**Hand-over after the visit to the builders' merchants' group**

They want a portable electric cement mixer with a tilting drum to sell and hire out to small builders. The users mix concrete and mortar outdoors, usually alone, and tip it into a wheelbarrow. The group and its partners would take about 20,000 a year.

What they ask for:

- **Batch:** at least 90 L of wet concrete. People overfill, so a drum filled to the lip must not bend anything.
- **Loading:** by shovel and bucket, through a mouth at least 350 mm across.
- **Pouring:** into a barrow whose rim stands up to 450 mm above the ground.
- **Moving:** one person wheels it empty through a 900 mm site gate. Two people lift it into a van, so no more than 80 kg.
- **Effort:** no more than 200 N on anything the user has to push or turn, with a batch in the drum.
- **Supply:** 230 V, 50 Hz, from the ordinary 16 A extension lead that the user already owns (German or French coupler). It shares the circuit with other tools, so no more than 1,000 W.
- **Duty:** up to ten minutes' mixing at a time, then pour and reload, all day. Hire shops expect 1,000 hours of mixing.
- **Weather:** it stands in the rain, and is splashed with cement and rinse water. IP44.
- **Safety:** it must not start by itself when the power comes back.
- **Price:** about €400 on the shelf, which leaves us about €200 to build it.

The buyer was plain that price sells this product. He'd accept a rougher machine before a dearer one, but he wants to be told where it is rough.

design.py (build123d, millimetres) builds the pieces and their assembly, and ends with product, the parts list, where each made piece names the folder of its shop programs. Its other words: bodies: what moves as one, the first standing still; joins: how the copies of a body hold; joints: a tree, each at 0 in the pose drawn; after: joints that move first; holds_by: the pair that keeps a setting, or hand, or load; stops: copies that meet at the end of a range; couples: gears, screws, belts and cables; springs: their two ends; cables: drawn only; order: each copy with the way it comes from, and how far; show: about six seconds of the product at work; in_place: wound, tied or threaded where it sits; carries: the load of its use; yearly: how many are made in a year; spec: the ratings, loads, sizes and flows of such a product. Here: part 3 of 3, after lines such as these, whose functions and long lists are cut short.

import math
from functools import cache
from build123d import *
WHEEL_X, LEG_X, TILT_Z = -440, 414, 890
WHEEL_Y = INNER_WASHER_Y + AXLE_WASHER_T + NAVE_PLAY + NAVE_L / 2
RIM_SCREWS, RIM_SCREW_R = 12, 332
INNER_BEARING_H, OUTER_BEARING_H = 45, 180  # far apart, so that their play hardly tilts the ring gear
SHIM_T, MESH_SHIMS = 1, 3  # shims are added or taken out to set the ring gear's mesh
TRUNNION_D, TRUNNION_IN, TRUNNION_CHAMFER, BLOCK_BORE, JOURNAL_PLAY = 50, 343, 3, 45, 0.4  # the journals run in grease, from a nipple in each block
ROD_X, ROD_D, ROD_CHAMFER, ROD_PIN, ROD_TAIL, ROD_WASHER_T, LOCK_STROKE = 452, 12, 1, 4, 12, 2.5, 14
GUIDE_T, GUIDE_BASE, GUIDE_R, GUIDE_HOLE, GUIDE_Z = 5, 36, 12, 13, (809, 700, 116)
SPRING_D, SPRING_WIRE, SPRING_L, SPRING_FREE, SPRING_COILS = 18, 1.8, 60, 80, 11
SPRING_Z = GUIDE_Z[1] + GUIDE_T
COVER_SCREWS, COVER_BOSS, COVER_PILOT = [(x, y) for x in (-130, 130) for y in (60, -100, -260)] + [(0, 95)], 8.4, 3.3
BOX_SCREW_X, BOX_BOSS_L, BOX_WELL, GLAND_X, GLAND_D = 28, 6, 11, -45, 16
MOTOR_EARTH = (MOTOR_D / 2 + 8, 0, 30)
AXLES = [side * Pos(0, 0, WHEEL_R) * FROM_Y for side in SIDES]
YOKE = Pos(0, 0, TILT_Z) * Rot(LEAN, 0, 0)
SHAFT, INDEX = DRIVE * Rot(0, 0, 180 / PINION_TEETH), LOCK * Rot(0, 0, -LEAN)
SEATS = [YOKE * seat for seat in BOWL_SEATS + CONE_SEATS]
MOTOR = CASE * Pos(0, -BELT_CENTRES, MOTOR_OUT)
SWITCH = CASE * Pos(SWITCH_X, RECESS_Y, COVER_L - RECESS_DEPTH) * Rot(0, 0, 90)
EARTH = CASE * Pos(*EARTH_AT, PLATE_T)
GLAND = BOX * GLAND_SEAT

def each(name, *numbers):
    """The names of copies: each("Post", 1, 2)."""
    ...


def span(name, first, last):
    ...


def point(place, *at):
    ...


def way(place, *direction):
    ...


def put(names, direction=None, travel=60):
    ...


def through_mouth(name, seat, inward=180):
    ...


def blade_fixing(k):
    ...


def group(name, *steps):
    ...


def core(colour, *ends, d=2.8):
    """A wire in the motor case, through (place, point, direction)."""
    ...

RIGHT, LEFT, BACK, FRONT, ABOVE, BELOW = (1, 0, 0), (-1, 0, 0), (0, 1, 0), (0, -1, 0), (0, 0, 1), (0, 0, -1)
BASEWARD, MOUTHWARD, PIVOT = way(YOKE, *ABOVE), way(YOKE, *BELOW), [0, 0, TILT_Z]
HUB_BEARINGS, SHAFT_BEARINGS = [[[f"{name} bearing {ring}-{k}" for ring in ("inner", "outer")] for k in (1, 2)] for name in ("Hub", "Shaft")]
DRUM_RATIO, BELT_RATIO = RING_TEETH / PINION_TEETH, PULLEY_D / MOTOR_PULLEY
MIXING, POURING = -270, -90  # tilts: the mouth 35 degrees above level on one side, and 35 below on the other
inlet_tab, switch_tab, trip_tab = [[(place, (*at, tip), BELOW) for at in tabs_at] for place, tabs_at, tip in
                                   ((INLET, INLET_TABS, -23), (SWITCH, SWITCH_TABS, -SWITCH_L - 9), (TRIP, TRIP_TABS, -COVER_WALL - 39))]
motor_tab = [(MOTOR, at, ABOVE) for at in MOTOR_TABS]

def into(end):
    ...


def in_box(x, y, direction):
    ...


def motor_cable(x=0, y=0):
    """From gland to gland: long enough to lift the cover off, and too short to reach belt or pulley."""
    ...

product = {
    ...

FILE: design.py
    "bodies": {
        "frame": each("Post", 1, 2),
        "yoke": ["Boss-1", "Cap-1", *each("Yoke arm", 1, 2), "Yoke sleeve-1", "Drive trunnion-1", "Lock trunnion-1", *each("Trunnion circlip", 1, 2), "Spindle-1",
                 *each("Hub bearing inner", 1, 2), *span("Mesh shim", 1, MESH_SHIMS), "Spindle bolt, thread lock-1", "Guard-1", *each("Guard washer", 1, 2), *each("Guard screw", 1, 2), "Index disc-1",
                 "Spoke-1", "Handwheel rim-1", "Handwheel washer-1", "Handwheel bolt, thread lock-1", *each("Shaft bearing outer", 1, 2)],
        "drum": ["Bowl-1", "Cone-1", "Mouth ring-1", "Gasket-1", "Ring gear-1", *span("Rim screw, thread lock", 1, RIM_SCREWS), *each("Blade", 1, 2), *span("Blade washer", 1, 4),
                 *span("Blade screw", 1, 4), *span("Lock nut M8", 1, 4), "Hub-1", "Hub plug-1", "Hub dish-1", *each("Hub bearing outer", 1, 2), "Hub circlip-1", "Hub seal-1"],
        "shaft": ["Pinion shaft-1", "Pinion-1", "Pinion pin-1", *each("Shaft bearing inner", 1, 2), "Pulley shim-1", "Key-1", "Pulley-1", "Pulley circlip-1"],
        "rotor": ["Motor rotor-1"],
        "rod": ["Lock rod-1", "Rod washer-1", *each("Rod pin", 1, 2), "Pedal-1"],
        "near wheel": ["Wheel centre-1", "Tyre-1"],
        "far wheel": ["Wheel centre-2", "Tyre-2"],
        "rocker": ["Rocker-1"],
    },
    "joins": [  # MIG fillet welds, but for the plate's studs
        *[[f"{a}-{k}", f"{b}-{k}", "weld"] for k in (1, 2) for a, b in (("Cross tube", "Post"), ("Flange", "Cross tube"), ("Gusset", "Post"), ("Gusset", "Cross tube"))],
        *[[f"{a}-{k}", b, "weld"] for k in (1, 2) for a, b in (("Strut", "Saddle-1"), ("Bush", "Saddle-1"), ("Strut", "Axle-1"), ("Post guide", "Post-2"), ("Yoke arm", "Boss-1"), ("Plate stud", "Post-1"))],
        *[[a, b, "weld"] for a, b in (("Foot-1", "Leg-1"), ("Leg guide-1", "Leg-1"), ("Yoke arm-1", "Drive trunnion-1"), ("Yoke arm-2", "Lock trunnion-1"),
                                      ("Yoke sleeve-1", "Yoke arm-1"), ("Hub-1", "Bowl-1"), ("Hub plug-1", "Hub-1"), ("Hub dish-1", "Hub-1"), ("Hub dish-1", "Bowl-1"), ("Mouth ring-1", "Cone-1"),
                                      ("Handwheel rim-1", "Spoke-1"), ("Spoke-1", "Index disc-1"), ("Pedal-1", "Lock rod-1"))],
        *[[f"{a}-{k}", b, "press"] for k in (1, 2) for a, b in (("Hub bearing inner", "Spindle-1"), ("Hub bearing outer", "Hub-1"), ("Shaft bearing inner", "Pinion shaft-1"), ("Rod pin", "Lock rod-1"))],
        ["Pinion pin-1", "Pinion shaft-1", "press"], ["Pinion pin-1", "Pinion-1", "press"], ["Hub seal-1", "Hub-1", "press"],
        ["Hub circlip-1", "Hub-1", "snap"], ["Trunnion circlip-1", "Drive trunnion-1", "snap"], ["Trunnion circlip-2", "Lock trunnion-1", "snap"], ["Pulley circlip-1", "Pinion shaft-1", "snap"],
        ["Cap-1", "Boss-1", "snap"], ["Switch-1", "Cover-1", "snap"],
        *[[f"Tyre-{k}", f"Wheel centre-{k}", "overmould"] for k in (1, 2)],
        *[[f"Split pin-{k}", "Axle-1", "stake"] for k in (1, 2)],
    ],
    "joints": [
        {"name": "lock", "type": "slide", "on": "frame", "moves": "rod", "at": [ROD_X, 0, GUIDE_Z[0]], "axis": BELOW, "range": [0, LOCK_STROKE]},
        {"name": "tilt", "type": "hinge", "on": "frame", "moves": "yoke", "at": PIVOT, "axis": RIGHT, "after": {"lock": LOCK_STROKE}, "holds_by": ["Lock rod-1", "Index disc-1"]},
        {"name": "motor", "type": "hinge", "on": "frame", "moves": "rotor", "at": point(MOTOR, 0, 0, 0), "axis": RIGHT},
        {"name": "pinion", "type": "hinge", "on": "yoke", "moves": "shaft", "at": [-TRUNNION_IN, 0, TILT_Z], "axis": RIGHT},  # on the tilt axis; the belt holds it while the yoke tilts, and the drum then turns an eleventh as far
        {"name": "drum", "type": "hinge", "on": "yoke", "moves": "drum", "at": point(YOKE, 0, 0, OUTER_BEARING_H), "axis": BASEWARD},
        *[{"name": name, "type": "hinge", "on": "frame", "moves": name, "at": point(axle, 0, 0, WHEEL_Y), "axis": BACK} for name, axle in zip(("near wheel", "far wheel"), AXLES)],
        {"name": "switch", "type": "hinge", "on": "frame", "moves": "rocker", "at": point(SWITCH, 0, 0, 1.1), "axis": way(SWITCH, *BACK), "range": [0, 16], "holds_by": ["Rocker-1", "Switch-1"]},
    ],
    "stops": [{"joint": "lock", "at": 0, "between": ["Rod pin-2", "Leg guide-1"]}, {"joint": "lock", "at": LOCK_STROKE, "between": ["Pedal-1", "Leg guide-1"]}],
    "couples": [{"follows": "pinion", "drive": "motor", "between": ["Pulley-1", "Motor rotor-1"], "belt": "Belt-1"},
                {"follows": "drum", "drive": "pinion", "ratio": -1 / DRUM_RATIO, "between": ["Ring gear-1", "Pinion-1"]}],
    "springs": [{"copy": "Lock spring-1", "from": ["frame", [ROD_X, 0, SPRING_Z]], "to": ["rod", [ROD_X, 0, SPRING_Z + SPRING_L]]}],
    "cables": [
        core("brown", inlet_tab[0], in_box(BOX_SCREW_X, 13, LEFT), into(trip_tab[1])), core("brown", trip_tab[0], into(switch_tab[2])),
        core("blue", inlet_tab[1], in_box(BOX_SCREW_X, -14, LEFT), into(switch_tab[3])),
        core("brown", switch_tab[0], *motor_cable(1.5, 1), into(motor_tab[0])), core("blue", switch_tab[1], *motor_cable(-1.5, 1), into(motor_tab[1])),
        core("#9bc832", inlet_tab[2], in_box(BOX_SCREW_X, 18, LEFT), in_box(-25, 5, LEFT), *motor_cable(0, -1.7), into(motor_tab[2])),
        core("black", *motor_cable(), d=8.5),  # the sheath round these three cores, 3G1.0
        core("#9bc832", (MOTOR, MOTOR_EARTH, RIGHT), (EARTH, (-6, 30, 40), BELOW), (EARTH, (0, 16.5, 2.15), FRONT)),
    ],
    "order": [
        group("wheel bracket", put("Saddle-1"), put("Bush-1", FRONT), put("Bush-2", BACK), put("Strut-1", FRONT), put("Strut-2", BACK), put("Axle-1", BELOW)),
        group("leg", put("Foot-1"), put("Leg-1", ABOVE), put("Leg guide-1", RIGHT)),
        group("wheel half", put("Post-1"), put("Cross tube-1", RIGHT), put("Flange-1", RIGHT), put("Gusset-1", FRONT), put(each("Plate stud", 1, 2), LEFT), put(each("Post spacer", 1, 2), BACK)),
        group("leg half", put("Post-2"), put("Cross tube-2", LEFT), put("Flange-2", LEFT), put("Gusset-2", FRONT), put(each("Post guide", 1, 2), RIGHT),
              put(each("Post spacer", 3, 4), FRONT)),
        group("pedal", put("Lock rod-1"), put("Pedal-1", BELOW)),
        group("handwheel", put("Spoke-1"), put("Handwheel rim-1", RIGHT), put("Index disc-1", LEFT)),
        *[group(f"wheel {k}", put(f"Wheel centre-{k}"), put(f"Tyre-{k}", FRONT)) for k in (1, 2)],  # the tyre is moulded round the centre, not pushed on
        group("spindle", put("Spindle-1"), put(HUB_BEARINGS[0], MOUTHWARD, 30), put(HUB_BEARINGS[1], BASEWARD, 120)),
        group("cone", put("Cone-1"), put("Mouth ring-1", MOUTHWARD, 20)),
        group("hub", put("Hub-1"), put("Hub plug-1", MOUTHWARD, 10), put("Hub dish-1", MOUTHWARD, 170)),
        group("drum", put("Bowl-1"), put("@hub", MOUTHWARD, 270), put("@spindle", BASEWARD, 180), put("Hub circlip-1", BASEWARD, 100),
              put("Hub seal-1", BASEWARD, 100), *[put(shim, BASEWARD, 100) for shim in span("Mesh shim", 1, MESH_SHIMS)], put("Ring gear-1", BASEWARD, 340), put("Gasket-1", MOUTHWARD),
              *[step for k in (1, 2) for step in (  # the blades go into the open bowl; a dab of sealant keeps each washer in place until its screw is in
                  through_mouth(f"Blade washer-{k}", SEATS[k - 1]), through_mouth(f"Blade-{k}", SEATS[k - 1], 40), *blade_fixing(k), put(f"Blade washer-{k + 2}", way(SEATS[k + 1], *ABOVE), 20))],
              put("@cone", MOUTHWARD, 280), put(span("Rim screw, thread lock", 1, RIM_SCREWS), MOUTHWARD, 25), *blade_fixing(3), *blade_fixing(4)),
        group("pinion", put("Pinion shaft-1"), put(SHAFT_BEARINGS[0], RIGHT, 40), put("Pinion-1", RIGHT, 30), put("Pinion pin-1", way(SHAFT, *BACK), 45)),
        group("yoke", put("Boss-1"), put("Yoke arm-1", LEFT), put("Yoke arm-2", RIGHT), put(["Drive trunnion-1", "Lock trunnion-1"], MOUTHWARD), put("Yoke sleeve-1", LEFT),
              put("Guard-1", MOUTHWARD, 100), *[put(each(name, 1, 2), MOUTHWARD, 40) for name in ("Guard washer", "Guard screw")], put("@pinion", RIGHT, 200), put(SHAFT_BEARINGS[1], LEFT, 60),
              put("@drum", MOUTHWARD, 320), put("Spindle bolt, thread lock-1", BASEWARD), put("Cap-1", BASEWARD, 20),
              put("Pivot block-1", LEFT), put("Pivot block-2", RIGHT), put("Trunnion circlip-1", LEFT, 15), put("Trunnion circlip-2", RIGHT, 45), put(each("Grease nipple", 1, 2), ABOVE, 10)),
        group("motor", put(["Motor-1", "Motor rotor-1"]), put("Motor bracket-1", RIGHT), put(span("Motor screw, thread lock", 1, 4), RIGHT, 20)),
        group("motor plate", put("Motor plate-1"), put("Earth screw-1", RIGHT, 15), *[put(name, LEFT, 15) for name in ("Earth lug-1", "Earth washer-1", "Earth nut-1")],
              put("@motor", LEFT), put(span("Bolt M6", 5, 8), RIGHT, 25), put(span("Washer M6", 1, 4), LEFT, 20), put(span("Lock nut M6", 5, 8), LEFT, 20)),
        group("switch box", put("Switch box-1"), put("Gland-1", way(GLAND, *ABOVE), 15), put("Gland nut-1", way(GLAND, *BELOW), 15)),
        group("cover", put("Cover-1"), put(["Switch-1", "Rocker-1", "Switch cap-1"], LEFT, 70), put(["Overload trip-1", "Reset button-1"], RIGHT, 30), put("Trip nut-1", LEFT, 30), put("Reset cap-1", LEFT, 30),
              put("Inlet-1", LEFT, 95), put("Inlet nut-1", RIGHT, 30), put("@switch box", RIGHT), put(each("Cover screw", len(COVER_SCREWS) + 1), RIGHT, 45)),
        put("@wheel bracket"), put("@wheel half", ABOVE, 120), put("Washer M8-1", BACK), put(["Stand bolt-1", "Strut bolt-1"], BACK, 130), put(each("Dome nut, thread lock", 1, 4), FRONT, 20),
        put("@leg half", RIGHT), put(span("Bolt M6", 1, 4), LEFT, 25), put(span("Lock nut M6", 1, 4), RIGHT, 20),
        put("Lock spring-1", RIGHT), put("Rod washer-1", RIGHT), put("@pedal", BELOW, 450), put("Rod pin-1", FRONT, 30), put("@leg", BELOW, 420), put("Rod pin-2", FRONT, 30),
        put(each("Washer M8", 2, 3), FRONT), put(each("Stand bolt", 2, 3), FRONT, 75), put(each("Dome nut, thread lock", 2, 3), BACK, 20),
        *[put(name, side, 75) for k, side in ((1, FRONT), (2, BACK)) for name in (f"Axle washer-{k}", f"@wheel {k}", f"Axle washer-{k + 2}")],
        put(each("Split pin", 1, 2), ABOVE, 45),
        put("@yoke", ABOVE, 450), put(each("Washer M8", 4), FRONT), put(each("Washer M8", 5), BACK), put("Stand bolt-4", FRONT, 75), put("Stand bolt-5", BACK, 75),
        put("Lock nut M8-5", BACK, 20), put("Lock nut M8-6", FRONT, 20),
        put("@handwheel", RIGHT), put("Handwheel washer-1", RIGHT), put("Handwheel bolt, thread lock-1", RIGHT),
        put("@motor plate", LEFT), *[put(f"Plate bolt-{k}") | {"path": [[25, 0, 0], [0, y, 250]]} for k, y in ((1, 250), (2, -250))], put(each("Washer M8", 6, 7), LEFT, 20), put(each("Lock nut M8", 9, 10), LEFT, 20), put(each("Lock nut M8", 7, 8), LEFT, 220),
        put("Pulley shim-1", LEFT, 45), put("Key-1", way(SHAFT, *RIGHT), 10), put("Pulley-1", LEFT, 45), put("Pulley circlip-1", LEFT, 10),
        put("Belt-1") | {"in_place": "wound"},  # an endless belt, looped on with the bracket slid up; the bracket is then slid down and bolted
        put("Case gasket-1", LEFT, 220), put("@cover", LEFT, 220), put(span("Cover screw", 1, len(COVER_SCREWS)), RIGHT, 20),  # the motor's cable is wired in before the cover goes on
    ],
    "show": [
        {"move": {"lock": LOCK_STROKE}, "seconds": 0.4}, {"move": {"tilt": MIXING}, "seconds": 1.8}, {"move": {"lock": 0, "switch": 16}, "seconds": 0.4},
        {"move": {"motor": 360 * BELT_RATIO * DRUM_RATIO}, "seconds": 2, "steady": True},
        {"move": {"lock": LOCK_STROKE}, "seconds": 0.3}, {"move": {"tilt": POURING, "motor": 630 * BELT_RATIO * DRUM_RATIO}, "seconds": 1.5, "steady": True},
    ],
    "carries": [{"on": ["Bowl-1"], "newtons": 3300}],
    "spec": {"volts": 230, "watts": 900, "rpm": 2800, "use": "outdoor", "ip": 44, "loads": [{"joint": "tilt", "newtons": 600}, {"joint": "lock", "newtons": 700}]},
}
